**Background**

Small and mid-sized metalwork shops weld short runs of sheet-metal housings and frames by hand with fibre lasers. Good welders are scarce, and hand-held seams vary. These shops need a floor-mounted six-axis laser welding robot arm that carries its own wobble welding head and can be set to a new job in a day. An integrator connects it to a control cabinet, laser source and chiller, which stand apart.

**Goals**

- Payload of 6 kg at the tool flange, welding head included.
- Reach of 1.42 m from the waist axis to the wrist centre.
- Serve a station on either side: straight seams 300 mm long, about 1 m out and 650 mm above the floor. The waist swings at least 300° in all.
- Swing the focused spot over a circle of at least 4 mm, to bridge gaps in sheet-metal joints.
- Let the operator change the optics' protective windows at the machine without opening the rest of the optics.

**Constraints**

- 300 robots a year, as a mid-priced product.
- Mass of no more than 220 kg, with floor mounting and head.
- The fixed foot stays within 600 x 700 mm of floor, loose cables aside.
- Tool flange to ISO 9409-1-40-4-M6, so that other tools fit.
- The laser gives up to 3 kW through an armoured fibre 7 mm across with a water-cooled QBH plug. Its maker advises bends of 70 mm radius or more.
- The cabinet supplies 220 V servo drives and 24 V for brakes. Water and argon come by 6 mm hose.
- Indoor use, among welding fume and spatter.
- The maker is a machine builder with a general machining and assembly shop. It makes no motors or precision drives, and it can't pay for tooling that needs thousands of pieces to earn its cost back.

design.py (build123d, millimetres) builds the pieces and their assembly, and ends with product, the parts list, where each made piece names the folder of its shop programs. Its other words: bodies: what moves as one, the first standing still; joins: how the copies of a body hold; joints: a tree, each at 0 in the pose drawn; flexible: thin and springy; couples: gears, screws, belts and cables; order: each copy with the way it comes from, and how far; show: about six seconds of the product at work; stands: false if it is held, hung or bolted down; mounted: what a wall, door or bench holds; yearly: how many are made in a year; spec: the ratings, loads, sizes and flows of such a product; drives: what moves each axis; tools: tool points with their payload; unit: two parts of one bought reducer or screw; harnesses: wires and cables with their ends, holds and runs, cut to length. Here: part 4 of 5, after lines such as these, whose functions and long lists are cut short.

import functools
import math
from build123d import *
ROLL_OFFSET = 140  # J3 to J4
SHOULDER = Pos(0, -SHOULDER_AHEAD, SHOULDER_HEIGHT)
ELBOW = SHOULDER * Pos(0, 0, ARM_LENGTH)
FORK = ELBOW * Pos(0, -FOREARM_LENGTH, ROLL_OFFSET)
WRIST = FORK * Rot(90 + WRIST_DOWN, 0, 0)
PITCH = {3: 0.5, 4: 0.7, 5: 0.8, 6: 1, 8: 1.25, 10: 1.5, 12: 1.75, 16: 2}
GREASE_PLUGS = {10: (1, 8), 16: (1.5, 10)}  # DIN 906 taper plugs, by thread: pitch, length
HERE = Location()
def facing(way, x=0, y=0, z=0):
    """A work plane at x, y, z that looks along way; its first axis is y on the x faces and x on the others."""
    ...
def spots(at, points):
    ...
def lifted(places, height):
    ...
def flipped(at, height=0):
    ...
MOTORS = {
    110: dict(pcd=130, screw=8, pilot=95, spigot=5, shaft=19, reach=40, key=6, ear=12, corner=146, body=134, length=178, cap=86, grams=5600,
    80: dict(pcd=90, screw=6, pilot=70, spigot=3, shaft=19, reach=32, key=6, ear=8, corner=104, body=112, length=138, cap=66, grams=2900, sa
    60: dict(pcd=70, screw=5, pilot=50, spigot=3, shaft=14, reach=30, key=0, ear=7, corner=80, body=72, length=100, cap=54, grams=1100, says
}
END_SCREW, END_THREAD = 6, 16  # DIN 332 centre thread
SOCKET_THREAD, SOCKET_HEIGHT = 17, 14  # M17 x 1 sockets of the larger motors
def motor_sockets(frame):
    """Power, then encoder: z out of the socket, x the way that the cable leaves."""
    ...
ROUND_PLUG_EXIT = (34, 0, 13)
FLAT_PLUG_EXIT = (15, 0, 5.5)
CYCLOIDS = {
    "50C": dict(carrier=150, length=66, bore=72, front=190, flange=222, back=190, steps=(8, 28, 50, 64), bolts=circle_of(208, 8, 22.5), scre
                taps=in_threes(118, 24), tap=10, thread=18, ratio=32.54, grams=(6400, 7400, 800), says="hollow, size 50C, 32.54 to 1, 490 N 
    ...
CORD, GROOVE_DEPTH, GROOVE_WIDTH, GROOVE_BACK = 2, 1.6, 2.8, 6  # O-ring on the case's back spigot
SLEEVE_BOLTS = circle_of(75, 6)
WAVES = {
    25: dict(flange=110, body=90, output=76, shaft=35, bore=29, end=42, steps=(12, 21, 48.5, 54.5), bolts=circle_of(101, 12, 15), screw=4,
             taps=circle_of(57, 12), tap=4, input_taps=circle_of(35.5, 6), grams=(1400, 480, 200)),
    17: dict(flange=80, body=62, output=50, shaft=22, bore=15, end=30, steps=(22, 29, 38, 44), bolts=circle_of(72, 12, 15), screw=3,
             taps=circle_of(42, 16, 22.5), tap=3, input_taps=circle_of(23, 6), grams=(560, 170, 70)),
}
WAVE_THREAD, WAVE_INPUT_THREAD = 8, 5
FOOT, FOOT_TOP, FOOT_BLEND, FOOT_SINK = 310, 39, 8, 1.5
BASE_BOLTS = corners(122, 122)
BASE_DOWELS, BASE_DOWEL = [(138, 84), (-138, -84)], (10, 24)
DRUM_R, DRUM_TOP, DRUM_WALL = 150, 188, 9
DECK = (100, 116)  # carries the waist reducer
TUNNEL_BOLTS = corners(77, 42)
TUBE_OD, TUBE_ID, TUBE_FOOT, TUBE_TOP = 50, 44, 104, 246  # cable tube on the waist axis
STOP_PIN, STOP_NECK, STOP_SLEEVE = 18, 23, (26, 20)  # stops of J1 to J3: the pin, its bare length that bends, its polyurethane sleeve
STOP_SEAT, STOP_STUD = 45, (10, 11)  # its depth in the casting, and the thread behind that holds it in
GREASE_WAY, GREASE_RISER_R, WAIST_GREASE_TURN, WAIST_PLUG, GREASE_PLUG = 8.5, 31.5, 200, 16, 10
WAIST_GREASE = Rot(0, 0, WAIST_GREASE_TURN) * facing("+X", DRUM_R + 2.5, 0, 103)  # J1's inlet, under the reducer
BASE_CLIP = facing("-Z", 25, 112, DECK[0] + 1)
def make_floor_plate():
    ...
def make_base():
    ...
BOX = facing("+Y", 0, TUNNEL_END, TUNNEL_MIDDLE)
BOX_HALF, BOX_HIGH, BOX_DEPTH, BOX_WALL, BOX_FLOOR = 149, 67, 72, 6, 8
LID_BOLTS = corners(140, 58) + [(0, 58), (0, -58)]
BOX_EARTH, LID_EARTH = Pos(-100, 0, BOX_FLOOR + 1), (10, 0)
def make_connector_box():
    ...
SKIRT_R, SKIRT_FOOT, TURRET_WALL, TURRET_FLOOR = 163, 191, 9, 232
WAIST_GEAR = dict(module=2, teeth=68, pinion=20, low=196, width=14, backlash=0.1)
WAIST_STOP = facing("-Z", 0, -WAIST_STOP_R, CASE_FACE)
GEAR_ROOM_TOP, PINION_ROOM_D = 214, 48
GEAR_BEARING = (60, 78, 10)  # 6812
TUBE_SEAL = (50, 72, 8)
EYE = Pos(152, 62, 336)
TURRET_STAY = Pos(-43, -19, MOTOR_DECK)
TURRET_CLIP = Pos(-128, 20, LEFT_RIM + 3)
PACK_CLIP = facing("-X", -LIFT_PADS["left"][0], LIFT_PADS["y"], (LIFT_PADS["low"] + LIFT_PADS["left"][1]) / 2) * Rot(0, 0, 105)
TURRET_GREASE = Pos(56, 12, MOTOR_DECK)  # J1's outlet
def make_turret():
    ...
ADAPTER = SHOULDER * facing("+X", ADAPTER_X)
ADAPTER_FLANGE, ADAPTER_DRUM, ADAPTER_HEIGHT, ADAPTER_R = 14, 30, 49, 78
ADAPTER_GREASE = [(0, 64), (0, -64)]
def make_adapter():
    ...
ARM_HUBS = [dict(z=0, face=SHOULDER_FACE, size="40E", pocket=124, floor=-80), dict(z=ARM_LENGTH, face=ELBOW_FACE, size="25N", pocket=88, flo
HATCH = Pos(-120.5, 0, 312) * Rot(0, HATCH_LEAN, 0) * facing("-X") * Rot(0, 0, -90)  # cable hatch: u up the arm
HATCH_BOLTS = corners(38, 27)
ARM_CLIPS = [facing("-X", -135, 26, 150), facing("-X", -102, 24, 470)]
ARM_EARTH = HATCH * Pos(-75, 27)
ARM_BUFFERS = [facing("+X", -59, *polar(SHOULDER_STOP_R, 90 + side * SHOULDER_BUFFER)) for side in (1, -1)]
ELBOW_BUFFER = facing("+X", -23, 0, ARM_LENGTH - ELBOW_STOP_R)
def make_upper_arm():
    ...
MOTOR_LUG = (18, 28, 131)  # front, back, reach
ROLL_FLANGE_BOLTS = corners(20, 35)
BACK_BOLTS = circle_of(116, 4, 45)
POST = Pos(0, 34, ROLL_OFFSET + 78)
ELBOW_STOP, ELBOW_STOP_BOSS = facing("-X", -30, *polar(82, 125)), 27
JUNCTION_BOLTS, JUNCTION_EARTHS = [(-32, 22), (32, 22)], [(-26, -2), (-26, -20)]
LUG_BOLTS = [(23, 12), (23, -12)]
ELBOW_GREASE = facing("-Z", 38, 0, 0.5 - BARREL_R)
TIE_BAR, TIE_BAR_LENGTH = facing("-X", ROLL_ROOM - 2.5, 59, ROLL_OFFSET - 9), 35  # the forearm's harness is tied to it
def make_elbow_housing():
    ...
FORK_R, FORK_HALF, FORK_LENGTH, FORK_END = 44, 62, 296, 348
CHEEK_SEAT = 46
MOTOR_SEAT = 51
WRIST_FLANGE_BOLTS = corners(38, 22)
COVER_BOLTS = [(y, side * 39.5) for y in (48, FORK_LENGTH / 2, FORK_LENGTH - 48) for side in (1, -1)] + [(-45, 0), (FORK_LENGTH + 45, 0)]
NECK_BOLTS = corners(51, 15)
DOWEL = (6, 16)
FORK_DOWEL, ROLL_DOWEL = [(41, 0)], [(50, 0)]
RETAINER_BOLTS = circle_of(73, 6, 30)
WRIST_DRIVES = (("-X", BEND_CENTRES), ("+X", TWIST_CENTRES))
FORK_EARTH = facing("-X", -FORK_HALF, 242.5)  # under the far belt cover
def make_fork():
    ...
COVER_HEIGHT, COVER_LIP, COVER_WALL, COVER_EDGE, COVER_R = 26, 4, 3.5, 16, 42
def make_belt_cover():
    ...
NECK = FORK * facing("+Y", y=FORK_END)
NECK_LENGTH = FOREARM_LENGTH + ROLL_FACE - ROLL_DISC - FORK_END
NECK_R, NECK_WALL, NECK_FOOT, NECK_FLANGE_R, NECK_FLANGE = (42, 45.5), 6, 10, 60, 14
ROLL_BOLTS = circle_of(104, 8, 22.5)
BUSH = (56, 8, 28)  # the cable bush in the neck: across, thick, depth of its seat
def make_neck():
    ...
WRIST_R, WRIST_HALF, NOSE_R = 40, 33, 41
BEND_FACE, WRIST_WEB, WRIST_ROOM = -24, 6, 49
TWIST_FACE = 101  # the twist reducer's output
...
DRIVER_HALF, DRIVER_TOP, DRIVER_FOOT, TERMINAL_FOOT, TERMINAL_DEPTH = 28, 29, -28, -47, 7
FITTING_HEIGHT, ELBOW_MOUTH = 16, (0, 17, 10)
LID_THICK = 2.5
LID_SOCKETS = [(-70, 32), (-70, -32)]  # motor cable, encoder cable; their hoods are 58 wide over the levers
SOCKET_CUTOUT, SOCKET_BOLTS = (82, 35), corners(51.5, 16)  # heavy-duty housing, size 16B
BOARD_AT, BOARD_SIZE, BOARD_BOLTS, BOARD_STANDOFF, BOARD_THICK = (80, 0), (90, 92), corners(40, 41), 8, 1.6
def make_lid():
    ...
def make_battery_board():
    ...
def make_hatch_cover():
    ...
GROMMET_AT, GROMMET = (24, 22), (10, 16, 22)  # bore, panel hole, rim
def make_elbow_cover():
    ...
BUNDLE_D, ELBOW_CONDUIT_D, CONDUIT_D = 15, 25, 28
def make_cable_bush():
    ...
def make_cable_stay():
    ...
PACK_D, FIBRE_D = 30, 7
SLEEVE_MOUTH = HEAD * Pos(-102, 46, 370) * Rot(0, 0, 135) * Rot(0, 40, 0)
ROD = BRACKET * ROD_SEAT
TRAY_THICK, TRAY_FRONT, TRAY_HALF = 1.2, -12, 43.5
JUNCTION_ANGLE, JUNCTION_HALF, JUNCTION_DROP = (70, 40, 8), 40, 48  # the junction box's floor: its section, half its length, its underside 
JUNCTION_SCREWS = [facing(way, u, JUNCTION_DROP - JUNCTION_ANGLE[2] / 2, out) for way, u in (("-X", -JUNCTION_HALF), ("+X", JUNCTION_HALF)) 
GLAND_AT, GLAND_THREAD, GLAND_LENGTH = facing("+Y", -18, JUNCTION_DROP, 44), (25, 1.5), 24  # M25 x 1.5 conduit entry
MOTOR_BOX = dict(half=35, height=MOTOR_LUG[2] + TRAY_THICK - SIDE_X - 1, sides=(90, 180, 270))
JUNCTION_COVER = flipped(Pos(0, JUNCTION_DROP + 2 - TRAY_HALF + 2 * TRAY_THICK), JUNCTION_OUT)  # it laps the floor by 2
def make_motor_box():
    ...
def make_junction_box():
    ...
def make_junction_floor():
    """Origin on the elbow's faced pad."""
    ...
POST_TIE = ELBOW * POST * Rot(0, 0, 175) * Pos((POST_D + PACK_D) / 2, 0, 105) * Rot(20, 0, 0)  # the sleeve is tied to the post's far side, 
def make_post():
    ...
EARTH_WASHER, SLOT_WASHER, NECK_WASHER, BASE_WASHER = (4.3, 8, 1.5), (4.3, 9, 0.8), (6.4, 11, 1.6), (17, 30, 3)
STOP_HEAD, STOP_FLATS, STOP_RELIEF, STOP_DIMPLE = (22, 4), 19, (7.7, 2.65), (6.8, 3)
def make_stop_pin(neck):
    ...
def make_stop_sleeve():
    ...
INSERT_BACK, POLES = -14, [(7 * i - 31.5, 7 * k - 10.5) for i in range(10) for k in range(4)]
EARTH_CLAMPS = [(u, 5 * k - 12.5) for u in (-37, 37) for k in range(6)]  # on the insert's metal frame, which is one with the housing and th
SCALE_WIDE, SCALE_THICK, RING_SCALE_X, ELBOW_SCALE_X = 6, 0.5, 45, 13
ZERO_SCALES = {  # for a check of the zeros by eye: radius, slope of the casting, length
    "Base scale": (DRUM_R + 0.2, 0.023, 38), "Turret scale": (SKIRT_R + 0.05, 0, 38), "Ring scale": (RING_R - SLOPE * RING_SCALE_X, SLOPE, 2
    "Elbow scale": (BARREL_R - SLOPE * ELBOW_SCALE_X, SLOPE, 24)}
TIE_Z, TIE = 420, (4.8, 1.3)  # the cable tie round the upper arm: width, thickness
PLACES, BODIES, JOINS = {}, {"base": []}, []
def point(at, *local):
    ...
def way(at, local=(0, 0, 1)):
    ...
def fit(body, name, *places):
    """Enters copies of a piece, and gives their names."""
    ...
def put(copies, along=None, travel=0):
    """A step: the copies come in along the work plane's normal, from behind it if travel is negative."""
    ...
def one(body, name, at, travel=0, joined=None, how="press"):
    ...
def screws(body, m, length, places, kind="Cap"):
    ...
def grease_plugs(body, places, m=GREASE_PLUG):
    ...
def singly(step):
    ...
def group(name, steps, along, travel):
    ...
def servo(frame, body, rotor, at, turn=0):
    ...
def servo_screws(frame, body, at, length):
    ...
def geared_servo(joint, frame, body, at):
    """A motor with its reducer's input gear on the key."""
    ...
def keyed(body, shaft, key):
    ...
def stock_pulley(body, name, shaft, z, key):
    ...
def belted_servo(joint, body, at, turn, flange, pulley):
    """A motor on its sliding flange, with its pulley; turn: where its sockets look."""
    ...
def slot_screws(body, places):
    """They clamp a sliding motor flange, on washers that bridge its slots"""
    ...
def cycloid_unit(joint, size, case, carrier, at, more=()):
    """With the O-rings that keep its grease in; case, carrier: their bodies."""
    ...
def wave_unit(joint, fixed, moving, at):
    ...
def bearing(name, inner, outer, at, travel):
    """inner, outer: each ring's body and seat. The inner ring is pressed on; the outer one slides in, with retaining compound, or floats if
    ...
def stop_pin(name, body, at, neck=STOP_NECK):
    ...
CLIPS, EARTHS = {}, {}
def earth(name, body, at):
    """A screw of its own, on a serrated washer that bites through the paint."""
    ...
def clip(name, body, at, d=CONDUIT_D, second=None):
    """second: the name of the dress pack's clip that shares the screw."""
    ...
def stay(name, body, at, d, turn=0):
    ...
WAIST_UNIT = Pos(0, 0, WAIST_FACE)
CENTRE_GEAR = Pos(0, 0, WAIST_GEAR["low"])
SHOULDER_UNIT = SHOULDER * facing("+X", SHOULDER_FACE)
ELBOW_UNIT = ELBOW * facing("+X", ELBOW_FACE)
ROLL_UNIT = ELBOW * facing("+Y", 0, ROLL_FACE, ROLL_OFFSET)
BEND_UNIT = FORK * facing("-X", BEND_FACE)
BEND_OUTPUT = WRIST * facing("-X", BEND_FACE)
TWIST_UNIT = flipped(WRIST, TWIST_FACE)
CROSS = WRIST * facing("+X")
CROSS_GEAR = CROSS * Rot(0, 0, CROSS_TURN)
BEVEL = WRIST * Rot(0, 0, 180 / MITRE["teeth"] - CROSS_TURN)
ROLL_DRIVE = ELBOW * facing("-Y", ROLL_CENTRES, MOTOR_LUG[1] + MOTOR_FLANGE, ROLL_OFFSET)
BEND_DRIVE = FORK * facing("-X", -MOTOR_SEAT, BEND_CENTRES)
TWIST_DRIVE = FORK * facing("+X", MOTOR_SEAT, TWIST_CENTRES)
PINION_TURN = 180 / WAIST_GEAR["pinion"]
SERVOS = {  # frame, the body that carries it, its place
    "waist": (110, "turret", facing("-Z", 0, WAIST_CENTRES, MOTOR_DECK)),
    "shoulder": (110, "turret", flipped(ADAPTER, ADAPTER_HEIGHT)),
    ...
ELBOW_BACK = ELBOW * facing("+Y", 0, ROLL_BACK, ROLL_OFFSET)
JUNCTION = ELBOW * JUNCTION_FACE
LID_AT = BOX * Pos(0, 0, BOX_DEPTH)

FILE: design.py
BOARD = flipped(LID_AT * Pos(*BOARD_AT), -BOARD_STANDOFF)
PLUGS = {}


def plugs(joint):
    frame, body, at = SERVOS[joint]
    places = [at * socket for socket in motor_sockets(frame)]
    names = fit(body, "Flat plug" if frame == 60 else "Round plug", *places)
    motor = f"Motor {frame}-{PLACES[f'Motor {frame}'].index(at) + 1}"
    PLUGS[joint] = [(motor, name, place) for name, place in zip(names, places)]
    if frame == 60:
        JOINS.extend([name, motor, "press"] for name in names)  # they latch in their sockets
    return put(names, places[0], 4.5 if frame == 60 else 10)


def waist_steps():
    c, motor = CYCLOIDS["50C"], SERVOS["waist"][2]
    pinion, feet = motor * Rot(0, 0, PINION_TURN), spots(Pos(0, 0, FOOT_TOP - FOOT_SINK), BASE_BOLTS)
    washer = pinion * Pos(0, 0, MOTORS[110]["reach"] + 0.5)
    reducer = [*cycloid_unit("waist", "50C", "turret", "base", WAIST_UNIT, fit("waist input", "Waist reducer sleeve", WAIST_UNIT)),
               one("waist input", "Centre gear", CENTRE_GEAR, 10),
               screws("waist input", 5, 16, spots(CENTRE_GEAR * Pos(0, 0, WAIST_GEAR["width"] - GEAR_SINK), SLEEVE_BOLTS)) | {"travel": 40},
               bearing("Bearing 6812", ("waist input", "Centre gear-1"), ("turret", "Turret-1"), Pos(0, 0, GEAR_ROOM_TOP), 15)]
    turret = [one("turret", "Turret", HERE),
              one("turret", "Tube seal", flipped(HERE, GEAR_ROOM_TOP + GEAR_BEARING[2] + TUBE_SEAL[2] + 1), 80, "Turret-1"),
              *group("waist reducer", reducer, HERE, -70),
              screws("turret", c["screw"], 40, spots(flipped(WAIST_UNIT, c["steps"][1]), c["bolts"])),
              *stop_pin("waist stop", "turret", WAIST_STOP)]
    base = [one("base", "Base", HERE),
            one("base", "Waist tube", Pos(0, 0, TUBE_FOOT), 90, "Base-1"),
            grease_plugs("base", [WAIST_GREASE], WAIST_PLUG),
            *clip("base", "base", BASE_CLIP, BUNDLE_D),
            *group("turret", turret, HERE, 140),
            *(one("base", "Tube bush", at, BUSH_SUNK + 5, "Waist tube-1") for at in (Pos(0, 0, TUBE_TOP), facing("-Z", z=DECK[0]))),
            screws("base", c["tap"], 35, spots(facing("-Z", z=DECK[0] + 1), c["taps"]))]
    drive = [servo(110, "turret", "waist rotor", motor, PINION_TURN),
             put(fit("waist rotor", "Key", pinion), pinion * facing("+X"), 10),
             one("waist rotor", "Waist pinion", pinion, 40),
             one("waist rotor", "End washer", washer, 10),
             screws("waist rotor", END_SCREW, 16, [washer * Pos(0, 0, END_WASHER[2])])]
    return [one("base", "Floor plate", HERE),
            one("base", "Base dowel", Pos(*BASE_DOWELS[0], 1), 20, "Floor plate-1"),
            one("base", "Base diamond pin", Pos(*BASE_DOWELS[1], 1) * Rot(0, 0, 90 + math.degrees(math.atan2(*BASE_DOWELS[0][::-1]))), 20, "Floor plate-1"),
            *group("base", base, HERE, 30),
            *singly(put(fit("base", "Washer M16", *feet), HERE, FOOT_BLEND + 12)),
            *singly(screws("base", 16, 40, lifted(feet, BASE_WASHER[2]))),
            grease_plugs("turret", [TURRET_GREASE]),
            *stay("waist", "turret", TURRET_STAY, BUNDLE_D, 180),
            *group("waist motor", drive, HERE, 170),
            servo_screws(110, "turret", motor, 25),
            *clip("turret", "turret", TURRET_CLIP),
            *clip("pack turret", "turret", PACK_CLIP, PACK_D),
            one("turret", "Lifting eye", EYE, 20)]


def shoulder_steps():
    c, motor = CYCLOIDS["40E"], SERVOS["shoulder"][2]
    reducer = cycloid_unit("shoulder", "40E", "turret", "upper arm", SHOULDER_UNIT)
    arm = [one("upper arm", "Upper arm", SHOULDER),
           *stop_pin("front stop", "upper arm", SHOULDER * ARM_BUFFERS[0], 0),
           *stop_pin("rear stop", "upper arm", SHOULDER * ARM_BUFFERS[1], 0),
           *stop_pin("elbow stop", "upper arm", SHOULDER * ELBOW_BUFFER),
           grease_plugs("upper arm", [SHOULDER * facing("-X", hub["floor"], 0, hub["z"]) for hub in ARM_HUBS]),
           *clip("arm foot", "upper arm", SHOULDER * ARM_CLIPS[0]),
           *clip("arm top", "upper arm", SHOULDER * ARM_CLIPS[1], ELBOW_CONDUIT_D, "pack top")]
    return [*group("shoulder reducer", reducer, SHOULDER_UNIT, 70),
            one("turret", "Motor adapter", ADAPTER, 30),
            put(fit("turret", "Painted screw M8x50", *spots(ADAPTER * Pos(0, 0, ADAPTER_FLANGE), c["bolts"])), ADAPTER, 55),
            grease_plugs("turret", spots(ADAPTER * Pos(0, 0, ADAPTER_DRUM), ADAPTER_GREASE)) | {"travel": 30},
            one("turret", "Input seal", motor * Pos(0, 0, MOTORS[110]["spigot"] + 3), -20, "Motor adapter-1"),
            *geared_servo("shoulder", 110, "turret", motor),
            *group("upper arm", arm, SHOULDER_UNIT, -50),
            screws("upper arm", c["tap"], 35, spots(SHOULDER * facing("-X", ARM_HUBS[0]["floor"]), c["taps"]))]


def elbow_steps():
    c, w, motor = CYCLOIDS["25N"], WAVES[25], SERVOS["elbow"][2]
    pulley, guard = ROLL_UNIT * Pos(0, 0, w["steps"][3]), ROLL_UNIT * Pos(0, 0, ROLL_TUBE_END - GUARD_LENGTH)
    reducer = cycloid_unit("elbow", "25N", "elbow", "upper arm", ELBOW_UNIT)
    roll = [put(wave_unit("roll", "elbow", "forearm", ROLL_UNIT)),
            one("roll input", "Roll pulley", pulley, 10),
            screws("roll input", 3, 10, spots(pulley * Pos(0, 0, PULLEY_WEB), w["input_taps"]))]
    elbow = [one("elbow", "Elbow housing", ELBOW),
             *group("elbow reducer", reducer, ELBOW_UNIT, -70),
             screws("elbow", c["screw"], 30, spots(flipped(ELBOW_UNIT, c["steps"][1]), c["bolts"])),
             grease_plugs("elbow", [ELBOW * ELBOW_GREASE]),
             *stop_pin("forward stop", "elbow", ELBOW * ELBOW_STOP, 0),
             one("elbow", "Input seal", motor * Pos(0, 0, MOTORS[80]["spigot"] + 3), -50, "Elbow housing-1"),
             *geared_servo("elbow", 80, "elbow", motor),
             *group("roll reducer", roll, ROLL_UNIT, -85),
             screws("elbow", w["screw"], 20, spots(flipped(ROLL_UNIT, w["steps"][0]), w["bolts"])),
             *group("roll flange", [one("forearm", "Roll flange", ROLL_UNIT), one("forearm", "Roll tube", ROLL_UNIT, -100, "Roll flange-1", "glue")], ROLL_UNIT, -100),
             screws("forearm", w["tap"], 20, spots(flipped(ROLL_UNIT, ROLL_NOSE), w["taps"])),
             *group("roll motor", belted_servo("roll", "elbow", ROLL_DRIVE, -90, "Roll motor flange", "Pulley 20"), ROLL_DRIVE, -60),
             *slot_screws("elbow", spots(flipped(ROLL_DRIVE), ROLL_FLANGE_BOLTS)),
             {"put": fit("elbow", "Roll belt", ROLL_DRIVE * Pos(0, 0, BELT_PLANE) * Rot(0, 0, 180)), "in_place": "threaded"},  # endless; passed through the window with the motor slid in
             one("forearm", "Pulley guard", guard, 65),
             screws("forearm", 4, 5, [guard * GUARD_SCREW], "Set") | {"travel": 55},
             one("elbow", "Tie bar", ELBOW * TIE_BAR, 8),
             one("elbow", "Junction floor", JUNCTION, 10),
             screws("elbow", 6, 16, spots(JUNCTION * Pos(0, 0, JUNCTION_ANGLE[2]), JUNCTION_BOLTS)),
             *earth("elbow", "elbow", JUNCTION * Pos(*JUNCTION_EARTHS[0])),
             *earth("roll", "elbow", JUNCTION * Pos(*JUNCTION_EARTHS[1])),
             one("elbow", "Conduit gland", JUNCTION * GLAND_AT, 12)]
    return [*group("elbow", elbow, ELBOW_UNIT, 30),
            screws("upper arm", c["tap"], 30, spots(ELBOW * facing("-X", ARM_HUBS[1]["floor"]), c["taps"]))]


def mitre_gear(body, at):
    return [keyed(body, at, GEAR_KEY), one(body, "Mitre gear", at, -15), screws(body, 4, 5, [at * facing("+X", GEAR_FLAT[0] + 5, 0, MITRE["screw"])], "Set")]


def forearm_steps():
    w, near = WAVES[17], FORK * facing("+X")
    pulley = BEND_UNIT * Pos(0, 0, w["steps"][3])
    hub = [one("wrist", "Wrist hub", CROSS),
           *group("cross shaft", [one("twist shaft", "Cross shaft", CROSS_GEAR),
                                  bearing("Bearing 6900", ("twist shaft", "Cross shaft-1"), ("wrist", "Wrist hub-1"), CROSS * Pos(0, 0, HUB_ENDS[0]), 65),
                                  *mitre_gear("twist shaft", CROSS_GEAR)], CROSS, -65),
           bearing("Bearing 6900", ("twist shaft", "Cross shaft-1"), ("wrist", "Wrist hub-1"), CROSS * Pos(0, 0, HUB_ENDS[1] - SHAFT_BEARING[2]), 35)]
    bend = [put(fit("forearm", "Bend reducer housing", BEND_UNIT) + fit("wrist", "Bend reducer output", BEND_OUTPUT) + fit("bend input", "Bend reducer input", BEND_UNIT)),
            one("bend input", "Bend pulley", pulley, 10),
            screws("bend input", 3, 10, spots(pulley * Pos(0, 0, PULLEY_WEB), w["input_taps"]))]
    twist = [put(fit("wrist", "Twist reducer housing", TWIST_UNIT) + fit("tool", "Twist reducer output", TWIST_UNIT) + fit("twist input", "Twist reducer input", flipped(BEVEL, TWIST_FACE))),
             one("twist input", "Bevel shaft", BEVEL, -10),
             screws("twist input", 3, 8, spots(flipped(BEVEL, BEVEL_SEAT - BEVEL_FLANGE), w["input_taps"])),
             *mitre_gear("twist input", BEVEL)]
    fork = [one("forearm", "Forearm fork", FORK),
            put(fit("wrist", "Wrist body", WRIST), WRIST, 100),
            *group("bend reducer", bend, BEND_UNIT, 45),
            screws("forearm", 3, 16, spots(BEND_UNIT * Pos(0, 0, w["steps"][1]), w["bolts"])),
            one("wrist", "Clamp ring", flipped(BEND_OUTPUT, -WRIST_WEB), 85),
            screws("wrist", 3, 12, spots(flipped(BEND_OUTPUT, -WRIST_WEB - CLAMP_RING[2]), w["taps"])) | {"travel": 95},
            *group("wrist hub", hub, CROSS, 60),
            screws("wrist", 3, 8, spots(CROSS * Pos(0, 0, WRIST_HALF + HUB_FLANGE), HUB_BOLTS), "Button") | {"travel": 40},
            bearing("Bearing 6810", ("wrist", "Wrist hub-1"), ("forearm",), near * Pos(0, 0, JOURNAL), 50),
            one("forearm", "Bearing retainer", near * Pos(0, 0, CHEEK_SEAT), 40),
            screws("forearm", 3, 10, spots(near * Pos(0, 0, CHEEK_SEAT + 3), RETAINER_BOLTS)),
            one("twist shaft", "Shim ring", CROSS * Pos(0, 0, HUB_ENDS[1]), 25),
            *stock_pulley("twist shaft", "Pulley 24 bore 10", CROSS_GEAR, MOTOR_SEAT + BELT_PLANE, PULLEY_KEY),
            *group("twist reducer", twist, WRIST, 70),
            one("wrist", "Nose cap", flipped(TWIST_UNIT, w["steps"][0]), 32),
            screws("wrist", 3, 20, spots(flipped(TWIST_UNIT, w["steps"][0] - CAP_SEAT), w["bolts"])) | {"travel": 30},
            one("tool", "Tool flange", TOOL, 10),
            screws("tool", 3, 16, spots(TOOL * Pos(0, 0, -TOOL_SINK), TWIST_BOLTS))]
    neck = [one("forearm", "Forearm neck", NECK), one("forearm", "Cable bush", NECK * Pos(0, 0, BUSH[2] - 4 - BUSH[1]), -35, "Forearm neck-1")]
    ears = spots(NECK * Pos(0, 0, NECK_FOOT), NECK_BOLTS)
    fork += [one("forearm", "Dowel", NECK * Pos(*FORK_DOWEL[0], -DOWEL[1] / 2), 12, "Forearm fork-1"),
             *group("neck", neck, NECK, 15),
             put(fit("forearm", "Washer M6", *ears), NECK, 5),
             screws("forearm", 6, 25, lifted(ears, NECK_WASHER[2])),
             *earth("fork", "forearm", FORK * FORK_EARTH)]
    for joint, at in (("bend", BEND_DRIVE), ("twist", TWIST_DRIVE)):
        fork += [*group(joint + " motor", belted_servo(joint, "forearm", at, 0, "Wrist motor flange", "Pulley 24"), at, 120),
                 *slot_screws("forearm", spots(at * Pos(0, 0, MOTOR_FLANGE), WRIST_FLANGE_BOLTS)),
                 plugs(joint),
                 {"put": fit("forearm", joint.title() + " belt", at * Pos(0, 0, BELT_PLANE) * Rot(0, 0, 180)), "in_place": "wound"}]  # endless; hooked over the motor's pulley, then slid onto the plain one
    return [one("forearm", "Dowel", NECK * Pos(*ROLL_DOWEL[0], NECK_LENGTH - DOWEL[1] / 2), -12, "Roll flange-1"),
            *group("forearm", fork, NECK, -20),
            *singly(screws("forearm", 5, 25, spots(flipped(NECK, NECK_LENGTH - NECK_FLANGE), ROLL_BOLTS)))]


def cover_steps():
    outer = LID_AT * Pos(0, 0, LID_THICK)
    sockets, posts = spots(outer, LID_SOCKETS), spots(BOARD * Pos(0, 0, -BOARD_STANDOFF), BOARD_BOLTS)
    lid = [one("base", "Connector lid", LID_AT),
           put(fit("base", "Lid socket", *sockets), outer, 20),
           screws("base", 4, 10, [at for socket in sockets for at in spots(socket * Pos(0, 0, 4), SOCKET_BOLTS)]),
           put(fit("base", "Nut M4", *[flipped(at, -LID_THICK) for socket in sockets for at in spots(socket, SOCKET_BOLTS)]), outer, -8),
           *earth("lid", "base", flipped(LID_AT * Pos(*LID_EARTH))),
           one("base", "Nut M4", outer * Pos(*LID_EARTH), 8),
           put(fit("base", "Board standoff", *posts), BOARD, 10),
           screws("base", 3, 6, spots(outer * Pos(*BOARD_AT), BOARD_BOLTS), "Button"),
           one("base", "Battery board", BOARD, 10),
           screws("base", 3, 5, spots(BOARD * Pos(0, 0, BOARD_THICK), BOARD_BOLTS), "Button")]
    steps = [*map(plugs, ("waist", "shoulder", "elbow", "roll")),
             one("base", "Connector box", BOX, 20),
             screws("base", 6, 16, spots(BOX * Pos(0, 0, BOX_FLOOR - 1), TUNNEL_BOLTS)),
             *earth("box", "base", BOX * BOX_EARTH),
             *earth("arm", "upper arm", SHOULDER * ARM_EARTH),
             *group("elbow cover", [one("elbow", "Elbow cover", ELBOW_BACK), one("elbow", "Grommet", ELBOW_BACK * Pos(*GROMMET_AT), 10)], ELBOW_BACK, 20),
             screws("elbow", 4, 8, spots(ELBOW_BACK * Pos(0, 0, LID_THICK), BACK_BOLTS), "Button"),
             *group("lid", lid, LID_AT, 50),
             screws("base", 5, 10, spots(outer, LID_BOLTS), "Button"),
             one("upper arm", "Hatch cover", SHOULDER * HATCH, 10),
             screws("upper arm", 4, 8, spots(SHOULDER * HATCH * Pos(0, 0, LID_THICK), HATCH_BOLTS), "Button")]
    lug, seats = ELBOW * facing("-X", MOTOR_LUG[2] + TRAY_THICK, 0, ROLL_OFFSET), [JUNCTION * at for at in lifted(JUNCTION_SCREWS, TRAY_THICK)]
    steps += [one("elbow", "Motor box", lug * Pos(TRAY_FRONT + MOTOR_BOX["half"], 0), -75),
              screws("elbow", 4, 6, [flipped(bolt) for bolt in spots(lug, LUG_BOLTS)], "Button"),
              one("elbow", "Junction box", JUNCTION * JUNCTION_COVER, -85),
              screws("elbow", 4, 8, seats[:2], "Button"),
              put(fit("elbow", "Earth washer", *seats[2:]), seats[2], 5),  # they bond the box through its paint
              screws("elbow", 4, 8, lifted(seats[2:], EARTH_WASHER[2]), "Button")]
    for side, _ in WRIST_DRIVES:
        at = FORK * facing(side) * Pos(0, 0, FORK_HALF)
        steps += [one("forearm", "Belt cover", at, 30), screws("forearm", 3, 10, spots(at * Pos(0, 0, COVER_LIP - 0.5), COVER_BOLTS))]
    return steps + group("post", [one("elbow", "Cable post", ELBOW * POST), one("elbow", "Post nut", ELBOW * POST, -35)], HERE, 25)

def drawer(name, at):
    window = at * Pos(0, 0, WINDOW_SEAT)
    loaded = [one("tool", name, at),
              one("tool", "Drawer gasket", at * DRAWER_FACE * Pos(0, 0, -GASKET[0]), -45),
              one("tool", "Window seal", window * Pos(0, 0, WINDOW[1] + GROOVE_DEPTH / 2), -15),
              one("tool", "Protective window", window, -15),
              one("tool", "Window ring", window, -8),
              one("tool", "Window seal", at * Pos(0, 0, SEAL_GROOVE[2] + GROOVE_DEPTH / 2), 5)]
    return [*group(name.lower(), loaded, at * facing("-Y"), 45),
            one("tool", "Drawer knob", at * DRAWER_FACE * Pos(0, DRAWER_SCREW, DRAWER_THICK), 14)]


def camera_steps(tube):
    top = tube * Pos(0, 0, CAMERA_TUBE)
    tip = dovetail_r(CAMERA_SCREWS[0].position.Z - CAMERA_TUBE - 1.5) - CAMERA_SEAT[0] / 2
    return [*group("camera", [put([copy for name in ("Camera mount", "Camera lens", "Camera") for copy in fit("tool", name, top)]), one("tool", "Camera ring", top, -8)], top, 15),
            *(screws("tool", 4, CAMERA_SCREW, [tube * at], "Set") for at in lifted(CAMERA_SCREWS, tip + CAMERA_SCREW))]


def head_steps():
    column, tube, back = HEAD * COLUMN, HEAD * Pos(0, 0, BODY_TOP), HEAD * facing("+Y")
    splitter, fold = HEAD * Pos(0, 0, BODY_TOP) * Rot(0, 180, 0), HEAD * Pos(COLUMN_X, 0, CELL_FOOT)
    collimator = [one("tool", "Collimator housing", column), one("tool", "Collimating lens", flipped(column, COLLIMATOR_SEAT), 50),
                  one("tool", "Lens ring", flipped(column, COLLIMATOR_SEAT - LENS_THICK - GROOVE_DEPTH / 2), 45)]
    for k, name in ((1, "upper wedge"), (0, "lower wedge")):
        at = column * Pos(0, 0, WEDGE_FOOT + k * WEDGE_HEIGHT)
        collimator.append(put(fit("tool", "Wedge motor stator", at) + fit(name, "Wedge motor rotor", at) + fit(name, "Wobble wedge", at), at, -42))
    socket = column * Pos(0, 0, COLUMN_HEIGHT + FOCUS_SHIM)
    collimator += [one("tool", "Column ring", column, -8),
                   *drawer("Upper drawer", column * Pos(0, 0, UPPER_DRAWER_Z)),
                   one("tool", "Focus shim", column * Pos(0, 0, COLUMN_HEIGHT), 5),
                   one("tool", "Fibre socket", socket, 10),
                   screws("tool", 3, 10, spots(socket * Pos(0, 0, 4), FIBRE_BOLTS)),
                   one("tool", "Fibre plug", socket * Pos(0, 0, FIBRE_SOCKET_HEIGHT), 28, "Fibre socket-1")]  # held by the socket's twist lock
    pointer = [one("tool", "Pointer stay", HEAD),
               one("tool", "Pointer holder", HEAD, -10),
               screws("tool", 3, 16, spots(HEAD * STAY_END * Pos(0, 0, POINTER_HIGH - HOLDER_SINK), HOLDER_BOLTS)),
               one("tool", "Pointer", HEAD * POINTER_AIM, 25, "Pointer holder-1", "clamp"),
               screws("tool", 3, 12, [HEAD * PINCH_SCREW * Pos(0, 0, -PINCH_SINK)])]
    head = [one("tool", "Focus body", HEAD),
            one("tool", "Focusing lens", HEAD * Pos(0, 0, FOCUS_LENS_Z), 75),
            one("tool", "Lens ring", HEAD * Pos(0, 0, SPACER_FOOT - GROOVE_DEPTH / 2), 70),
            one("tool", "Lens spacer", HEAD * Pos(0, 0, SPACER_FOOT), 70),
            one("tool", "Cell pin", HEAD * facing("+Y", 0, PIN_TIP, SPLITTER_PIN_Z), 10, "Focus body-1"),
            put(fit("tool", "Splitter cell", splitter) + fit("tool", "Beam splitter", splitter), HEAD, 55),
            one("tool", "Camera tube", tube, 10),
            screws("tool", 3, 25, spots(tube * Pos(0, 0, CAMERA_STEP - TUBE_SINK), TOP_BOLTS)) | {"travel": 32},
            one("tool", "Gas cone", HEAD, -10),
            screws("tool", 3, 12, spots(flipped(HEAD, -CONE_SINK[1]), CONE_BOLTS)),
            *group("tip", [one("tool", "Nozzle tip", HEAD), one("tool", "Tip nut", HEAD * Pos(0, 0, CONE_END - TIP_NUT[1]), 16)], HEAD, -14),
            *group("pointer", pointer, HEAD * POINTER_FOOT, 10),
            screws("tool", 3, 12, spots(HEAD * POINTER_FOOT * Pos(0, 0, STRIP_THICK), POINTER_BOLTS)),
            one("tool", "Cross sleeve", HEAD * CROSSING, 8),
            one("tool", "Sleeve seal", HEAD * CROSSING * Pos(0, 0, GROOVE_DEPTH / 2), 8),
            put(fit("tool", "Mirror housing", HEAD), HEAD * CROSSING, 10),  # held shut in a vise until the cooling plate is on
            one("tool", "Mirror ring", HEAD * Pos(COLUMN_X, 0, FOLD_FLOOR + FOLD_GAP / 2), 58),
            one("tool", "Cell pin", HEAD * facing("+Y", COLUMN_X, PIN_TIP, FOLD_PIN_Z), 10, "Mirror housing-1"),
            put(fit("tool", "Cooling plate", HEAD), back, 10),
            screws("tool", 4, 12, [HEAD * facing("+Y", x, HALF + COOLER_THICK - 4.5, z) for x, z in BODY_BOLTS + MIRROR_BOLTS]),
            put(fit("tool", "Mirror cell", fold) + fit("tool", "Fold mirror", fold), HEAD, 55),
            screws("tool", 3, 25, spots(HEAD * facing("-Z", COLUMN_X, 0, MIRROR_FOOT + FOLD_SINK), FOLD_SCREWS)) | {"travel": 38},
            put(fit("tool", "Water fitting", *(HEAD * at for at in water_ports()[:2])), HEAD, 10),
            one("tool", "Water plug", HEAD * water_ports()[2], 8),
            *group("collimator", collimator, HEAD, 90),
            screws("tool", 3, 12, spots(column * Pos(0, 0, COLUMN_FOOT), COLUMN_BOLTS)),
            *(one("tool", "Water elbow", column * at * Rot(0, 0, turn), 10) for at, turn in zip(jacket_ports(), (0, 180))),
            *drawer("Lower drawer", HEAD * Pos(0, 0, DRAWER_Z)),
            *camera_steps(tube),
            put(fit("tool", "Wobble driver", HEAD * DISPLAY) + fit("tool", "Driver screen", HEAD * DISPLAY), HEAD * DISPLAY, 10),
            screws("tool", 3, 16, spots(HEAD * DISPLAY * Pos(0, 0, DRIVER_DEPTH - DRIVER_SINK), DISPLAY_BOLTS)),
            one("tool", "Gas elbow", HEAD * GAS_PORT, 10),
            one("tool", "Gooseneck lamp", HEAD * LAMP_FOOT, 10),
            screws("tool", 3, 8, spots(HEAD * LAMP_FOOT * Pos(0, 0, 3), LAMP_BOLTS)),
            *group("bracket", [one("tool", "Head bracket", BRACKET), *group("rod", [one("tool", "Bundle rod", ROD), one("tool", "Rod nut", ROD, -20)], ROD, 16)], back, 10),
            screws("tool", 6, 20, [BRACKET * facing("+Y", x, BRACKET_BACK, HEAD_RISE + z) for x, z in HEAD_BOLTS])]
    return [one("tool", "Diamond pin", TOOL * Pos(*TOOL_DOWEL[0], -DOWEL_SUNK), 15, "Tool flange-1"),
            one("tool", "Tool spacer", TOOL, 15),
            one("tool", "Diamond pin", TOOL * Pos(*TOOL_DOWEL[0], SPACER_LENGTH - DOWEL_SUNK), 15, "Tool spacer-1"),
            *group("head", head, TOOL, 15),
            screws("tool", 6, 40, spots(TOOL * Pos(0, 0, SPACER_LENGTH + BRACKET_THICK - 6.5), TOOL_BOLTS))]


def last_steps():
    """The zero scales are stuck on while the gauge pins are in."""
    front = Rot(0, 0, -90)
    places = (("base", "Base-1", Pos(0, 0, DRUM_TOP - 8.5) * front), ("turret", "Turret-1", Pos(0, 0, SKIRT_FOOT + 4) * front), ("turret", "Turret-1", SHOULDER * facing("-X", -RING_SCALE_X) * Rot(0, 0, 180)),
              ("elbow", "Elbow housing-1", ELBOW * facing("-X", -ELBOW_SCALE_X) * Rot(0, 0, 180)))
    steps = [one(body, name, at, joined=casting, how="glue") | {"from": [0, -1, 0], "travel": 5} for name, (body, casting, at) in zip(ZERO_SCALES, places)]
    return steps + [one("upper arm", "Cable tie", SHOULDER * Pos(0, 0, TIE_Z), joined="Upper arm-1", how="tie") | {"in_place": "tied"}]


ORDER = waist_steps() + shoulder_steps() + elbow_steps() + forearm_steps() + cover_steps() + head_steps() + last_steps()

# ---------------------------------------------------------------- wiring
# The controller stands in a cabinet of its own; its stop button opens the drives' contactor and drops the brakes. Rails, all from the cabinet:
#   motor phases, 220 V from six servo drives: J1 and J2 6 A, J3 3.4 A, J4 to J6 1.3 A (three times that for 3 s at most); lower lid socket to each motor's power plug, twisted in threes
#   protective earth: from that socket's leading contact and frame to each motor, to the upper socket's frame, and to a screw of its own on the lid, in the connector box, on the upper arm and on the elbow;
#     from a second screw on the elbow to one on the fork, through no plug: 0.04 ohm from the socket to the fork
#   brakes, 24 V, 0.3 to 0.8 A each, one output of each drive; the same socket and plugs
#   encoders, 5 V, 0.15 A each, and a serial pair to each drive; upper lid socket to each motor's encoder plug, in three twisted pairs
#   their screens: from that socket's frame, through a pole of each plug, to the encoder's case
#   encoder backup, 3.6 V from the battery board, 0.07 mA each; by way of spare poles of the upper socket
#   head, from the laser's cabinet through the sleeve: 24 V 0.7 A to the wobble driver (which feeds both wedge motors, their encoders and the pointer), 12 V 0.3 A to camera and lamp
# On the axes of J1 and J4 the wires lie loose and greased, so that each twists by itself: 530 degrees a metre, where the encoder cable bears 570 and the single wires 1900.
PHASE_WIRES = {110: (1, 6, 0.8), 80: (0.5, 3.4, 0.5), 60: (0.25, 1.3, 0.3)}  # mm2, amps, the brake's amps
ROBOT_WIRE = "mm2 PTFE flex 600 V"
LEAST_EARTH, BOND = 0.75, f"1.5 {ROBOT_WIRE} green-yellow"
FORWARD, REARWARD = [0, -1, 0], [0, 1, 0]
WRIST_PLUGS = {"wrist power": [-12, -130, 1292], "wrist signal": [-12, -109, 1294]}  # behind the elbow cover; they part for a new roll belt or forearm
WRIST_HOUSINGS = {"wrist power": "Micro-Fit 2x6", "wrist signal": "DF11 2x7"}  # 20.1 and 16.8 over their corners: they pass the roll tube's 22 one after the other


def sleeved(*via):
    return {"via": list(via), "cover": "sleeve"}


def lid_socket_end(number):
    at = PLACES["Lid socket"][number - 1] * Pos(0, 0, INSERT_BACK)
    return {"on": f"Lid socket-{number}", "by": "ferrule",
            "at": point(at), "out": FORWARD, "pins": {f"{kind}{k}": point(at, *pole, 0) for kind, poles in (("", POLES), ("E", EARTH_CLAMPS)) for k, pole in enumerate(poles, 1)}}


def earth_end(name, out):
    screw, at = EARTHS[name]
    return {"on": screw, "by": "ring M4", "at": point(at), "out": way(at, out), "row": way(at)}


def motor_ends(axes):
    ends = {}
    for axis in axes:
        joint = list(SERVOS)[axis - 1]
        small = SERVOS[joint][0] == 60
        for end, size, (motor, plug, at) in zip(motor_plugs(axis), ("2x3", "2x4"), PLUGS[joint]):
            ends[end] = {"on": motor, "drawn": plug, "by": "Micro-Fit " + size if small else "M17 7",
                         "at": point(at, *(FLAT_PLUG_EXIT if small else ROUND_PLUG_EXIT)), "out": way(at, (1, 0, 0)), "keyed": "power and encoder plugs are coded differently"}
            ends[end] |= {"fitted_in_place": True} if axis < 5 else {"after": plug}
    return ends


def wrist_ends(out, other, **fitting):
    return {name: {"by": WRIST_HOUSINGS[name], "body": "elbow", "at": at, "out": [out, 0, 0], "mates": f"{other}.{name}", **fitting} for name, at in WRIST_PLUGS.items()}


def poles(group, count):
    return [str(group * count + k + 1) for k in range(count)]


def motor_plugs(axis):
    """The ends that take an axis's leads, with the poles of U, V, W, earth and the brake, and of the encoder's six cores and screen."""
    return {f"J{axis} power": poles(0, 6), f"J{axis} encoder": poles(0, 7)}


def lid_plugs(axis):
    power, clamp = poles(axis - 1, 5), [f"E{axis}"]
    return {"power": power[:3] + clamp + power[3:], "signal": poles(axis - 1, 6) + clamp}


def wrist_plugs(axis):
    return {"wrist power": poles(axis - 5, 6), "wrist signal": poles(axis - 5, 7)}


def servo_leads(links):
    """Motor wires and encoder cable for each (axis, plugs at the start, plugs at the end)."""
    wires, cables = [], []
    for axis, start, end in links:
        start, end, name = start(axis), end(axis), f"J{axis}"
        (power, signal), (to_power, to_signal) = start, end
        section, amps, brake = PHASE_WIRES[list(SERVOS.values())[axis - 1][0]]
        cores = [("U", section, "red", amps), ("V", section, "white", amps), ("W", section, "black", amps), ("PE", max(section, LEAST_EARTH), "green-yellow", 0), ("BK+", 0.25, "brown", brake), ("BK-", 0.25, "blue", brake)]
        wires += [[f"{name} {net}", f"{power}.{a}", f"{to_power}.{b}", f"{mm2} {ROBOT_WIRE} {colour}", load] for a, b, (net, mm2, colour, load) in zip(start[power], end[to_power], cores)]
        nets = [(f"{name} 5V", "red", 0.15), (f"{name} 0V", "black", 0.15), (f"{name} SD+", "blue", 0.02), (f"{name} SD-", "white", 0.02), (f"BAT{(axis + 1) // 2}", "brown", 0), ("GND", "grey", 0),
                (f"{name} screen", "green", 0)]
        cables.append({"kind": "3x2x0.08 screened twisted-pair robot cable", "d": 3.5, "from": signal, "to": to_signal,
                       "cores": [[net, a, b, colour, load] for a, b, (net, colour, load) in zip(start[signal], end[to_signal], nets)]})
    return wires, cables


def arm_harness():
    """The lid's wires lie in a loop in the connector box, so that it comes 100 off for new cells. Outside the castings the wires run in closed conduit, or in silicone-coated glass sleeve."""
    ends = {"power": lid_socket_end(1), "signal": lid_socket_end(2), "battery": {"board": "Battery board-1", "ref": "J1"},
            "lid earth": earth_end("lid", (0, 1, 0)), "box earth": earth_end("box", (0, 1, 0)), "arm earth": earth_end("arm", (-1, 0, 0)), "elbow earth": earth_end("elbow", (1, 0, 0)),
            **motor_ends((1, 2, 3, 4)), **wrist_ends(-1, "Forearm", fitted_in_place=True)}
    wires, cables = servo_leads((axis, lid_plugs, motor_plugs if axis < 5 else wrist_plugs) for axis in range(1, 7))
    for k in range(6):
        wires += [[f"BAT{k // 2 + 1}", f"battery.{k + 1}", f"signal.{6 * k + 5}", "AWG26 red"], ["GND", f"battery.{k + 7}", f"signal.{6 * k + 6}", "AWG26 black"]]
    wires += [["PE", f"power.E{k}", to, BOND] for k, to in enumerate([f"{name} earth.1" for name in ("lid", "box", "arm", "elbow")] + ["signal.E10"], 7)]
    holds = {name: CLIPS[name] for name in ("base", "waist", "turret", "arm foot", "arm top")} | {
        "junction": {"by": "Conduit gland-1", "at": point(JUNCTION * GLAND_AT, 0, 0, GLAND_LENGTH / 2), "along": [0, 0, 1]},
        "lid": {"at": [5, 231, 86], "along": [1, 0, 0]},
        "turret motors": {"at": [62, -22, 392], "along": [0.7, -0.2, -0.7]},
        "J2 fork": {"at": [135, -55, 390], "along": [1, -0.8, 0.1]},
        "elbow fork": {"at": [-66, -129, 1269], "along": [1, 0.4, 0]},
        "grommet": {"by": "Grommet-1", "at": point(ELBOW_BACK, *GROMMET_AT, LID_THICK / 2), "along": REARWARD},
        "elbow motors": {"at": [62, -58, 1190], "along": [0.6, -0.7, -0.4]},
        "J3 fork": {"at": [122, -92, 1068], "along": [0.5, -0.1, -1]}}
    runs = [["power", 95, [-55, 235, 60], "lid"], ["signal", 95, [-55, 235, 112], "lid"], sleeved("battery", 215, "signal"),
            ["power", 120, "lid earth"], ["power", 190, [-95, 238, 40], [-125, 235, 75], [-128, 228, 45], [-105, 220, 35], "box earth"], ["arm foot", 90, "arm earth"],
            {"via": ["lid", 250, [60, 231, 98], [88, 231, 72], [60, 226, 52], [25, 195, 58], [10, 150, 82], "base"], "cover": "braid"},
            sleeved("base", 455, [2, 75, 72], [0, 35, 58], [0, 3, 95], [0, 0, 240], "waist"),
            sleeved("waist", 135, [0, -4, 438], [30, -12, 430], "turret motors"),
            sleeved("turret motors", 125, [100, -15, 370], [88, 25, 364], "J1 power"), ["turret motors", 145, [100, -18, 380], [85, 25, 404], "J1 encoder"],
            sleeved("turret motors", 88, "J2 fork"), sleeved("J2 fork", 80, [150, -82, 412], "J2 power"), ["J2 fork", 115, [185, -92, 408], "J2 encoder"],
            sleeved("waist", 330, [-42, 28, 450], [-100, 80, 415], [-144, 72, 338], "turret"),
            {"via": ["turret", 520, [-152, -65, 315], [-153, -155, 330], [-153, -208, 385], [-153, -203, 455], [-152, -177, 560], "arm foot"], "cover": "conduit 21"},
            {"via": ["arm foot", 352, [-139, -168, 690], [-105, -170, 735], [-95, -170, 795], [-92, -170, 845], [-113, -169, 902], "arm top"], "cover": "conduit 18"},
            {"via": ["arm top", 252, [-126, -164, 1080], "junction"], "cover": "conduit 18"},
            ["junction", 102, [-108, -157, 1232], [-97, -146, 1261], "elbow fork"], ["junction", 105, [-106, -156, 1230], [-88, -140, 1248], [-73, -143, 1258], "elbow earth"],
            ["elbow fork", 122, [-25, -124, 1248], [12, -122, 1238], "grommet"],
            sleeved("grommet", 100, [32, -52, 1222], "elbow motors"),
            sleeved("elbow motors", 140, [100, -105, 1185], [108, -108, 1218], "J4 power"), ["elbow motors", 165, [86, -110, 1178], [88, -118, 1214], "J4 encoder"],
            sleeved("elbow motors", 148, [100, -85, 1140], "J3 fork"),
            sleeved("J3 fork", 75, [140, -100, 1050], "J3 power"), ["J3 fork", 110, [155, -104, 1040], "J3 encoder"],
            ["elbow fork", 55, "wrist power"], ["elbow fork", 63, "wrist signal"]]
    return {"name": "Arm", "after": "@elbow cover", "ends": ends, "holds": holds, "runs": runs, "wires": wires, "cables": cables}


def forearm_harness():
    """Made whole on the bench and laid through the bare neck; the slit bush is then put round it and pressed home. The motors' plugs pass the fork's mouth before the motors go in.
    Its tail goes through the roll tube as the forearm goes on, and comes back out with it."""
    later = {"after": "@forearm"}
    ends = wrist_ends(1, "Arm", **later) | {"roll earth": earth_end("roll", (1, 0, 0)) | later, "fork earth": earth_end("fork", (1, 0, 0)) | {"after": EARTHS["fork"][0]}}
    wires, cables = servo_leads((axis, wrist_plugs, motor_plugs) for axis in (5, 6))
    wires.append(["PE", "roll earth.1", "fork earth.1", BOND])
    holds = {"bar": {"tie": "Tie bar-1", "at": point(ELBOW * TIE_BAR, 0, -8, TIE_BAR_LENGTH - 7), "along": [-1, 0, 0]} | later,
             "bush": {"by": "Cable bush-1", "at": point(PLACES["Cable bush"][0], 0, 0, BUSH[1] / 2), "along": FORWARD, "after": "Cable bush-1"}}
    runs = [["wrist power", 82, [22, -122, 1291], [38, -113, 1274], "bar"], ["wrist signal", 85, [20, -107, 1294], [39, -106, 1277], "bar"],
            ["roll earth", 178, [-71, -141, 1280], [-58, -132, 1279], [-15, -126, 1278], [20, -120, 1280], [36, -113, 1271], "bar"],
            ["bar", 300, [3, -124, 1260], [0, -150, 1260], [0, -230, 1260], "bush"],
            ["bush", 70, [4, -430, 1266], "J6 power"], ["bush", 78, [10, -428, 1255], "J6 encoder"],
            ["bush", 152, [-12, -428, 1260], [-45, -438, 1260], [-59, -462, 1260], "fork earth"],
            ["bush", 190, [-4, -440, 1240], [-10, -468, 1226.5], [-18, -503, 1226.5], [-12, -528, 1238], "J5 power"],
            ["bush", 190, [-4, -440, 1280], [-10, -468, 1293.5], [-18, -503, 1293.5], [-12, -528, 1282], "J5 encoder"]]
    return {"name": "Forearm", "after": "Forearm neck-1", "ends": ends | motor_ends((5, 6)), "holds": holds, "runs": runs, "wires": wires, "cables": cables}


def on_head(*local):
    return point(HEAD, *local)


def head_end(copy, by, at, out=(0, 0, 1)):
    return {"on": copy, "by": by, "at": on_head(*at), "out": way(HEAD, out)}


def cores_of(nets, amps):
    return [[net, str(pin), str(pin), colour, amps] for pin, (net, colour) in enumerate(zip(nets, ("red", "black", "white", "green")), 1)]


FITTINGS = [(f"Water fitting-{k}", at * Pos(0, 0, FITTING_HEIGHT)) for k, at in enumerate(PLACES["Water fitting"], 1)]
ELBOWS = [(f"Water elbow-{k}", at * facing("+Y", *ELBOW_MOUTH)) for k, at in enumerate(PLACES["Water elbow"], 1)]
# 2 l/min pass the cooling plate, the fibre plug and the collimator's jacket in turn, in and out of each; 100 W warm them by 0.7 K.
WATER_WAY = [*FITTINGS, *(("Fibre plug-1", PLACES["Fibre plug"][0] * mouth) for mouth in NIPPLES), *ELBOWS]
HOSE = {"kind": "black PU hose 6x4", "d": 6}


def water_end(number):
    copy, mouth = WATER_WAY[number]
    return {"on": copy, "by": "fitting", "at": point(mouth), "out": way(mouth)}


def water_link(name, colour, number, length, *via):
    """It bows out far enough for either end to be pushed home or drawn by itself, which frees the fibre plug."""
    return {"name": name, "ends": {"from": water_end(number), "to": water_end(number + 1)}, "runs": [["from", length, *(on_head(*at) for at in via), "to"]],
            "cables": [HOSE | {"kind": colour + " PU hose 6x4", "from": "from", "to": "to"}]}


def dress_pack():
    """Fibre, water, gas and the head's leads. They rise from the floor duct that brings them from the laser's cabinet; their sleeve is clamped on turret and upper arm, and tied to the post and the head's rod.
    Each joint has a free length of its own: a loop behind the base for the waist, a bow for the shoulder, a loop behind the elbow, and two metres for the wrist, enough to wind round the forearm as J4 and J6 turn.
    Clamps and ties grip the sleeve only; fibre and hoses lie loose in it."""
    gas = HEAD * GAS_PORT
    ends = {"laser": {"by": "open", "body": "base", "at": [-130, 350, CONDUIT_D / 2], "out": [-0.24, 0.66, 0.71]},
            "fibre": head_end("Fibre plug-1", "mould", (COLUMN_X, 0, BODY_TOP + PLUG_FOOT + FIBRE_PLUG_HEIGHT)),
            "water in": water_end(0),
            "water out": water_end(-1),
            "gas": {"on": "Gas elbow-1", "by": "fitting", "at": point(gas, *ELBOW_MOUTH), "out": way(gas, (0, 1, 0))},
            "driver": head_end("Wobble driver-1", "lead", (-72, -HALF - 5, DISPLAY.position.Z + DRIVER_TOP)),
            "camera": head_end("Camera-1", "lead", (0, 0, BODY_TOP + CAMERA_TUBE + CAMERA[3])),
            "lamp": head_end("Gooseneck lamp-1", "lead", (HALF + 9, 1, 55))}
    cables = [{"kind": "armoured fibre", "d": FIBRE_D, "from": "laser", "to": "fibre"}, *(HOSE | {"from": "laser", "to": end} for end in ("water in", "water out", "gas"))]
    for end, kind, d, nets, amps in (("driver", "4x0.14 screened robot cable", 4, ("24V", "0V", "RS485 A", "RS485 B"), 0.7),
                                     ("camera", "4x0.14 screened robot cable", 4, ("12V", "12V return", "video", "video return"), 0.2), ("lamp", "2x0.14 robot cable", 3, ("lamp+", "lamp-"), 0.1)):
        cables.append({"kind": kind, "d": d, "from": "laser", "to": end, "cores": [[net, net, *rest] for net, _, *rest in cores_of(nets, amps)]})
    jacket = "grey conduit 23"
    runs = [{"via": ["laser", 1550, [-205, 555, 235], [-325, 610, 545], [-260, 435, 325], [-210, 160, 250], "pack turret"], "cover": jacket},
            {"via": ["pack turret", 797, [-211, -45, 305], [-230, -120, 560], [-135, -122, 830], "pack top"], "cover": jacket},
            {"via": ["pack top", 1200, [-126, -95, 1050], [-215, 85, 1090], [-305, 255, 1210], [-250, 195, 1340], [-65, -70, 1350], "post"], "cover": jacket},
            {"via": ["post", 2000, [-100, -30, 1590], [-260, 60, 1630], [-450, 80, 1590], [-600, -20, 1510], [-670, -200, 1520],
                     [-620, -380, 1600], [-520, -530, 1670], [-380, -670, 1680], [-230, -800, 1650], "head"], "cover": jacket},  # its slack hangs on the far side
            ["head", 145, on_head(-65, 11, 305), "fibre"],
            ["head", 265, on_head(-72, 23, 305), on_head(-52, 27, 220), "water in"], ["head", 245, on_head(-66, 18, 315), on_head(-33, 22, 245), "water out"],
            ["head", 440, on_head(-64, 22, 326), on_head(-4, 27, 290), on_head(29, 27, 240), on_head(28, 8, 190), on_head(23, -12, 152), on_head(27, -21, 115), on_head(31, -17, 70), "gas"],
            ["head", 295, on_head(-80, 12, 310), on_head(-79, -19, 245), on_head(-81, -29, 180), "driver"],
            ["head", 170, on_head(-68, 20, 333), on_head(-14, 3, 305), "camera"],
            ["head", 390, on_head(-55, 22, 312), on_head(6, 38, 252), on_head(34, 30, 190), on_head(41, 18, 120), "lamp"]]
    holds = {name: CLIPS[name] for name in ("pack turret", "pack top")}
    holds |= {name: {"tie": copy, "at": point(at), "along": way(at)} for name, copy, at in (("post", "Cable post-1", POST_TIE), ("head", "Bundle rod-1", SLEEVE_MOUTH))}
    return {"name": "Dress pack", "after": "Elbow scale-1", "ends": ends, "holds": holds, "runs": runs, "cables": cables}


def head_lead(name, driver, load, via, nets):
    wires = [[f"{name} {net}", f"driver.{pin}", f"load.{pin}", "AWG28 black", amps] for pin, (net, amps) in enumerate(nets.items(), 1)]
    return {"name": name, "ends": {"driver": driver, "load": load}, "runs": [sleeved("driver", *via, "load")], "wires": wires}


def head_leads():
    y, pointer = -HALF - 6, PLACES["Pointer"][0]
    nets = dict.fromkeys("UVW", 0.3) | dict.fromkeys(("5V", "0V", "A", "B", "index"), 0.03)
    leads = [head_lead(name, head_end("Wobble driver-1", "JST GH 8", (x, y, DISPLAY.position.Z + DRIVER_TOP)) | {"keyed": "labelled"},
                       head_end(f"Wedge motor stator-{2 - k}", "lead", (COLUMN_X, 3 - HALF, BODY_TOP + WEDGE_FOOT + k * WEDGE_HEIGHT + LEAD_Z), FORWARD), [length], nets)
             for k, (name, x, length) in enumerate((("Lower wedge", -38, 27), ("Upper wedge", -62, 39)))]
    return leads + [head_lead("Pointer", head_end("Wobble driver-1", "JST GH 2", (-50, y + 3, DISPLAY.position.Z + TERMINAL_FOOT), (0, 0, -1)),
                              {"on": "Pointer-1", "by": "lead", "at": point(pointer, 0, 0, -11), "out": way(pointer, (0, 0, -1))}, [65], dict.fromkeys("+-", 0.03))]


HARNESSES = [arm_harness(), forearm_harness(), dress_pack(), water_link("Plug hose", "black", 1, 125, (-76, 34, 165), (-85, 39, 208)),
             water_link("Jacket hose", "red", 3, 125, (-17, -50, 220), (-21, -37, 192)), *head_leads()]

# ---------------------------------------------------------------- entries of the product
RED, BLACK, ALUMINIUM = "#d9281e paint", "#26242a paint", "aluminium 6061-T6"
WEDGE_MOTOR = "hollow-shaft brushless motor with a 1 degree silica wedge and a 1024-line encoder with index, 24 V 5 W"
CAMERA_UNIT = "CCD camera with C-mount lens, 12 V 2 W"
WOBBLE_DRIVER = "two-channel wobble servo driver with encoder inputs and display, 24 V 15 W"


def threads(places, d, depth, pitch=None, male=False):
    return [{"male": male, "d": d, "pitch": pitch or PITCH[d], "from": point(at), "to": point(at, 0, 0, -depth)} for at in places]


def stop_stud():
    return threads([facing("-Z", z=-STOP_SEAT - STOP_STUD[1])], STOP_STUD[0], STOP_STUD[1] - STOP_RELIEF[1], male=True)


def stop_threads(places):
    return threads(lifted(places, -STOP_SEAT), *STOP_STUD)


def made(folder, material, finish, planned=None):
    return {"folder": folder, "material": material, "finish": finish} | ({"threads": planned} if planned else {})


def bought(name, material, finish, grams, tapped_holes=None):
    return {"bought": name, "material": material, "finish": finish, "grams": grams} | ({"threads": tapped_holes} if tapped_holes else {})


def servo_part(frame, share, material, finish, tapped_holes=None):
    name = f"AC servo motor, frame {frame}, 220 V, {MOTORS[frame]['says']}, 3000 rpm rated and 4000 at most, with 24 V brake and absolute encoder"
    return bought(name, material, finish, round(share * MOTORS[frame]["grams"]), tapped_holes)


def socket_threads(frame):
    return MOTORS[frame]["key"] and threads(motor_sockets(frame), SOCKET_THREAD, 10, pitch=1, male=True)


def shaft_thread(frame):
    return MOTORS[frame]["key"] and threads([Pos(0, 0, MOTORS[frame]["reach"])], END_SCREW, END_THREAD)


def cycloid_part(size, part):
    c = CYCLOIDS[size]
    return bought("two-stage cycloidal reducer, " + c["says"], "alloy steel", "steel" if part else "blackened steel", c["grams"][part],
                  part == 1 and threads(spots(facing("-Z"), c["taps"]), c["tap"], c["thread"]))


def wave_part(size, rating, part):
    w = WAVES[size]
    taps = (None, threads(spots(facing("-Z"), w["taps"]), w["tap"], WAVE_THREAD), threads(spots(Pos(0, 0, w["steps"][3]), w["input_taps"]), 3, WAVE_INPUT_THREAD))
    return bought(f"strain wave reducer, high-torque hollow unit {size}, {rating}, bore {w['bore']}", "alloy steel", "steel" if part else "blackened steel", w["grams"][part], taps[part])


def belt(length):
    return bought(f"timing belt round-tooth 5 mm, 9 wide, endless, {length} long, {length // BELT_PITCH} teeth", "rubber", "black rubber", round(0.034 * length)) | {"flexible": True}


def pulley(teeth, bore, grams):
    return bought(f"timing pulley HTD 5M, {teeth} teeth, 9 mm belt, bore {bore} with keyway", "aluminium 6061", "aluminium", grams, threads([facing("+X", 12.5, 0, -PULLEY_SCREW)], 4, 12.5 - bore / 2))


def standoff(m, length, stud, grams):
    return bought(f"hexagon standoff M{m} x {length}, " + ("male and female" if stud else "tapped through"), "steel", "zinc steel", grams,
                  threads([Pos(0, 0, length)], m, min(length, 12)) + (threads([HERE], m, stud, male=True) if stud else []))


def taper_plug(m, grams):
    pitch, length = GREASE_PLUGS[m]
    return bought(f"taper screw plug DIN906 M{m}x{pitch}, steel, hexagon socket {m // 2}, fitted with thread sealant", "mild steel S235", "blackened steel", grams,
                  [thread | {"taper": "1:16"} for thread in threads([HERE], m, length, pitch, male=True)])


def zero_scale(name):
    return bought(f"self-adhesive engraved scale {ZERO_SCALES[name][2]} x {SCALE_WIDE} x {SCALE_THICK}", "aluminium", "aluminium", 0.3)


def hinge(name, on, moves, at, travel=None):
    return {"name": name, "type": "hinge", "on": on, "moves": moves, "at": point(at), "axis": way(at)} | ({"range": travel} if travel else {})

# A straight seam 300 long, 1000 out and 650 up, at a station on either side; the nozzle leans 17 degrees across it and 7 along it.
AXES = ("waist", "shoulder", "elbow", "roll", "bend", "twist")
SEAM = [(85.1, 14.6, 19.3, -1.6, -20.7, 10.4), (78.8, 13.9, 20.2, -8.2, -20.4, -1.1), (72.4, 14.1, 19.9, -14.3, -19.3, -12.1), (66.1, 15.2, 18.5, -19.5, -17.5, -22)]


def weld(side, seam, approach):
    """Down to the seam's start, then along it while the wedges wobble the beam."""
    steps = []
    for k, (waist, shoulder, elbow, roll, bend, twist) in enumerate(seam):
        wobble = 720 * (k + (len(seam) - 1) * (side > 0))
        move = dict(zip(AXES, (side * waist, shoulder, elbow, side * roll, bend, side * twist))) | {"upper wedge": wobble, "lower wedge": -wobble}
        steps.append({"move": move, "seconds": 0.45, "steady": True} if k else {"move": move, "seconds": approach})
    return steps


def placed(name, piece):
    return [at * piece for at in PLACES[name]]


if __name__ == "__main__":
    assembly = Compound(children=[
        *placed("Floor plate", make_floor_plate()),  # Floor plate
        *placed("Base", make_base()),  # Base
        *placed("Connector box", make_connector_box()),  # Connector box
        *placed("Connector lid", make_lid()),  # Connector lid
        *placed("Battery board", make_battery_board()),  # Battery board
        *placed("Waist tube", make_waist_tube()),  # Waist tube
        *placed("Tube bush", make_tube_bush()),  # Tube bush
        *placed("Centre gear", make_centre_gear()),  # Centre gear
        *placed("Waist pinion", make_pinion()),  # Waist pinion
        *placed("Stop pin", make_stop_pin(STOP_NECK)),  # Stop pin
        *placed("Short stop pin", make_stop_pin(0)),  # Short stop pin
        *placed("Stop sleeve", make_stop_sleeve()),  # Stop sleeve
        *placed("Turret", make_turret()),  # Turret
        *placed("Cable stay", make_cable_stay()),  # Cable stay
        *placed("Motor adapter", make_adapter()),  # Motor adapter
        *placed("Upper arm", make_upper_arm()),  # Upper arm
        *placed("Hatch cover", make_hatch_cover()),  # Hatch cover
        *placed("Elbow housing", make_elbow_housing()),  # Elbow housing
        *placed("Elbow cover", make_elbow_cover()),  # Elbow cover
        *placed("Motor box", make_motor_box()),  # Motor box
        *placed("Junction box", make_junction_box()),  # Junction box
        *placed("Junction floor", make_junction_floor()),  # Junction floor
        *placed("Cable post", make_post()),  # Cable post
        *placed("Roll motor flange", make_roll_motor_flange()),  # Roll motor flange
        *placed("Roll pulley", make_roll_pulley()),  # Roll pulley
        *placed("Roll flange", make_roll_flange()),  # Roll flange
        *placed("Roll tube", make_roll_tube()),  # Roll tube
        *placed("Pulley guard", make_pulley_guard()),  # Pulley guard
        *placed("Forearm neck", make_neck()),  # Forearm neck
        *placed("Cable bush", make_cable_bush()),  # Cable bush
        *placed("Forearm fork", make_fork()),  # Forearm fork
        *placed("Belt cover", make_belt_cover()),  # Belt cover
        *placed("Wrist motor flange", make_wrist_motor_flange()),  # Wrist motor flange
        *placed("Bend pulley", make_bend_pulley()),  # Bend pulley
        *placed("Wrist body", make_wrist_body()),  # Wrist body
        *placed("Clamp ring", make_clamp_ring()),  # Clamp ring
        *placed("Nose cap", make_nose_cap()),  # Nose cap
        *placed("Wrist hub", make_wrist_hub()),  # Wrist hub
        *placed("Bearing retainer", make_retainer()),  # Bearing retainer
        *placed("Cross shaft", make_cross_shaft()),  # Cross shaft
        *placed("Bevel shaft", make_bevel_shaft()),  # Bevel shaft
        *placed("Tool flange", make_tool_flange()),  # Tool flange
        *placed("Tool spacer", make_spacer()),  # Tool spacer
        *placed("Head bracket", make_bracket()),  # Head bracket
        *placed("Cooling plate", make_cooling_plate()),  # Cooling plate
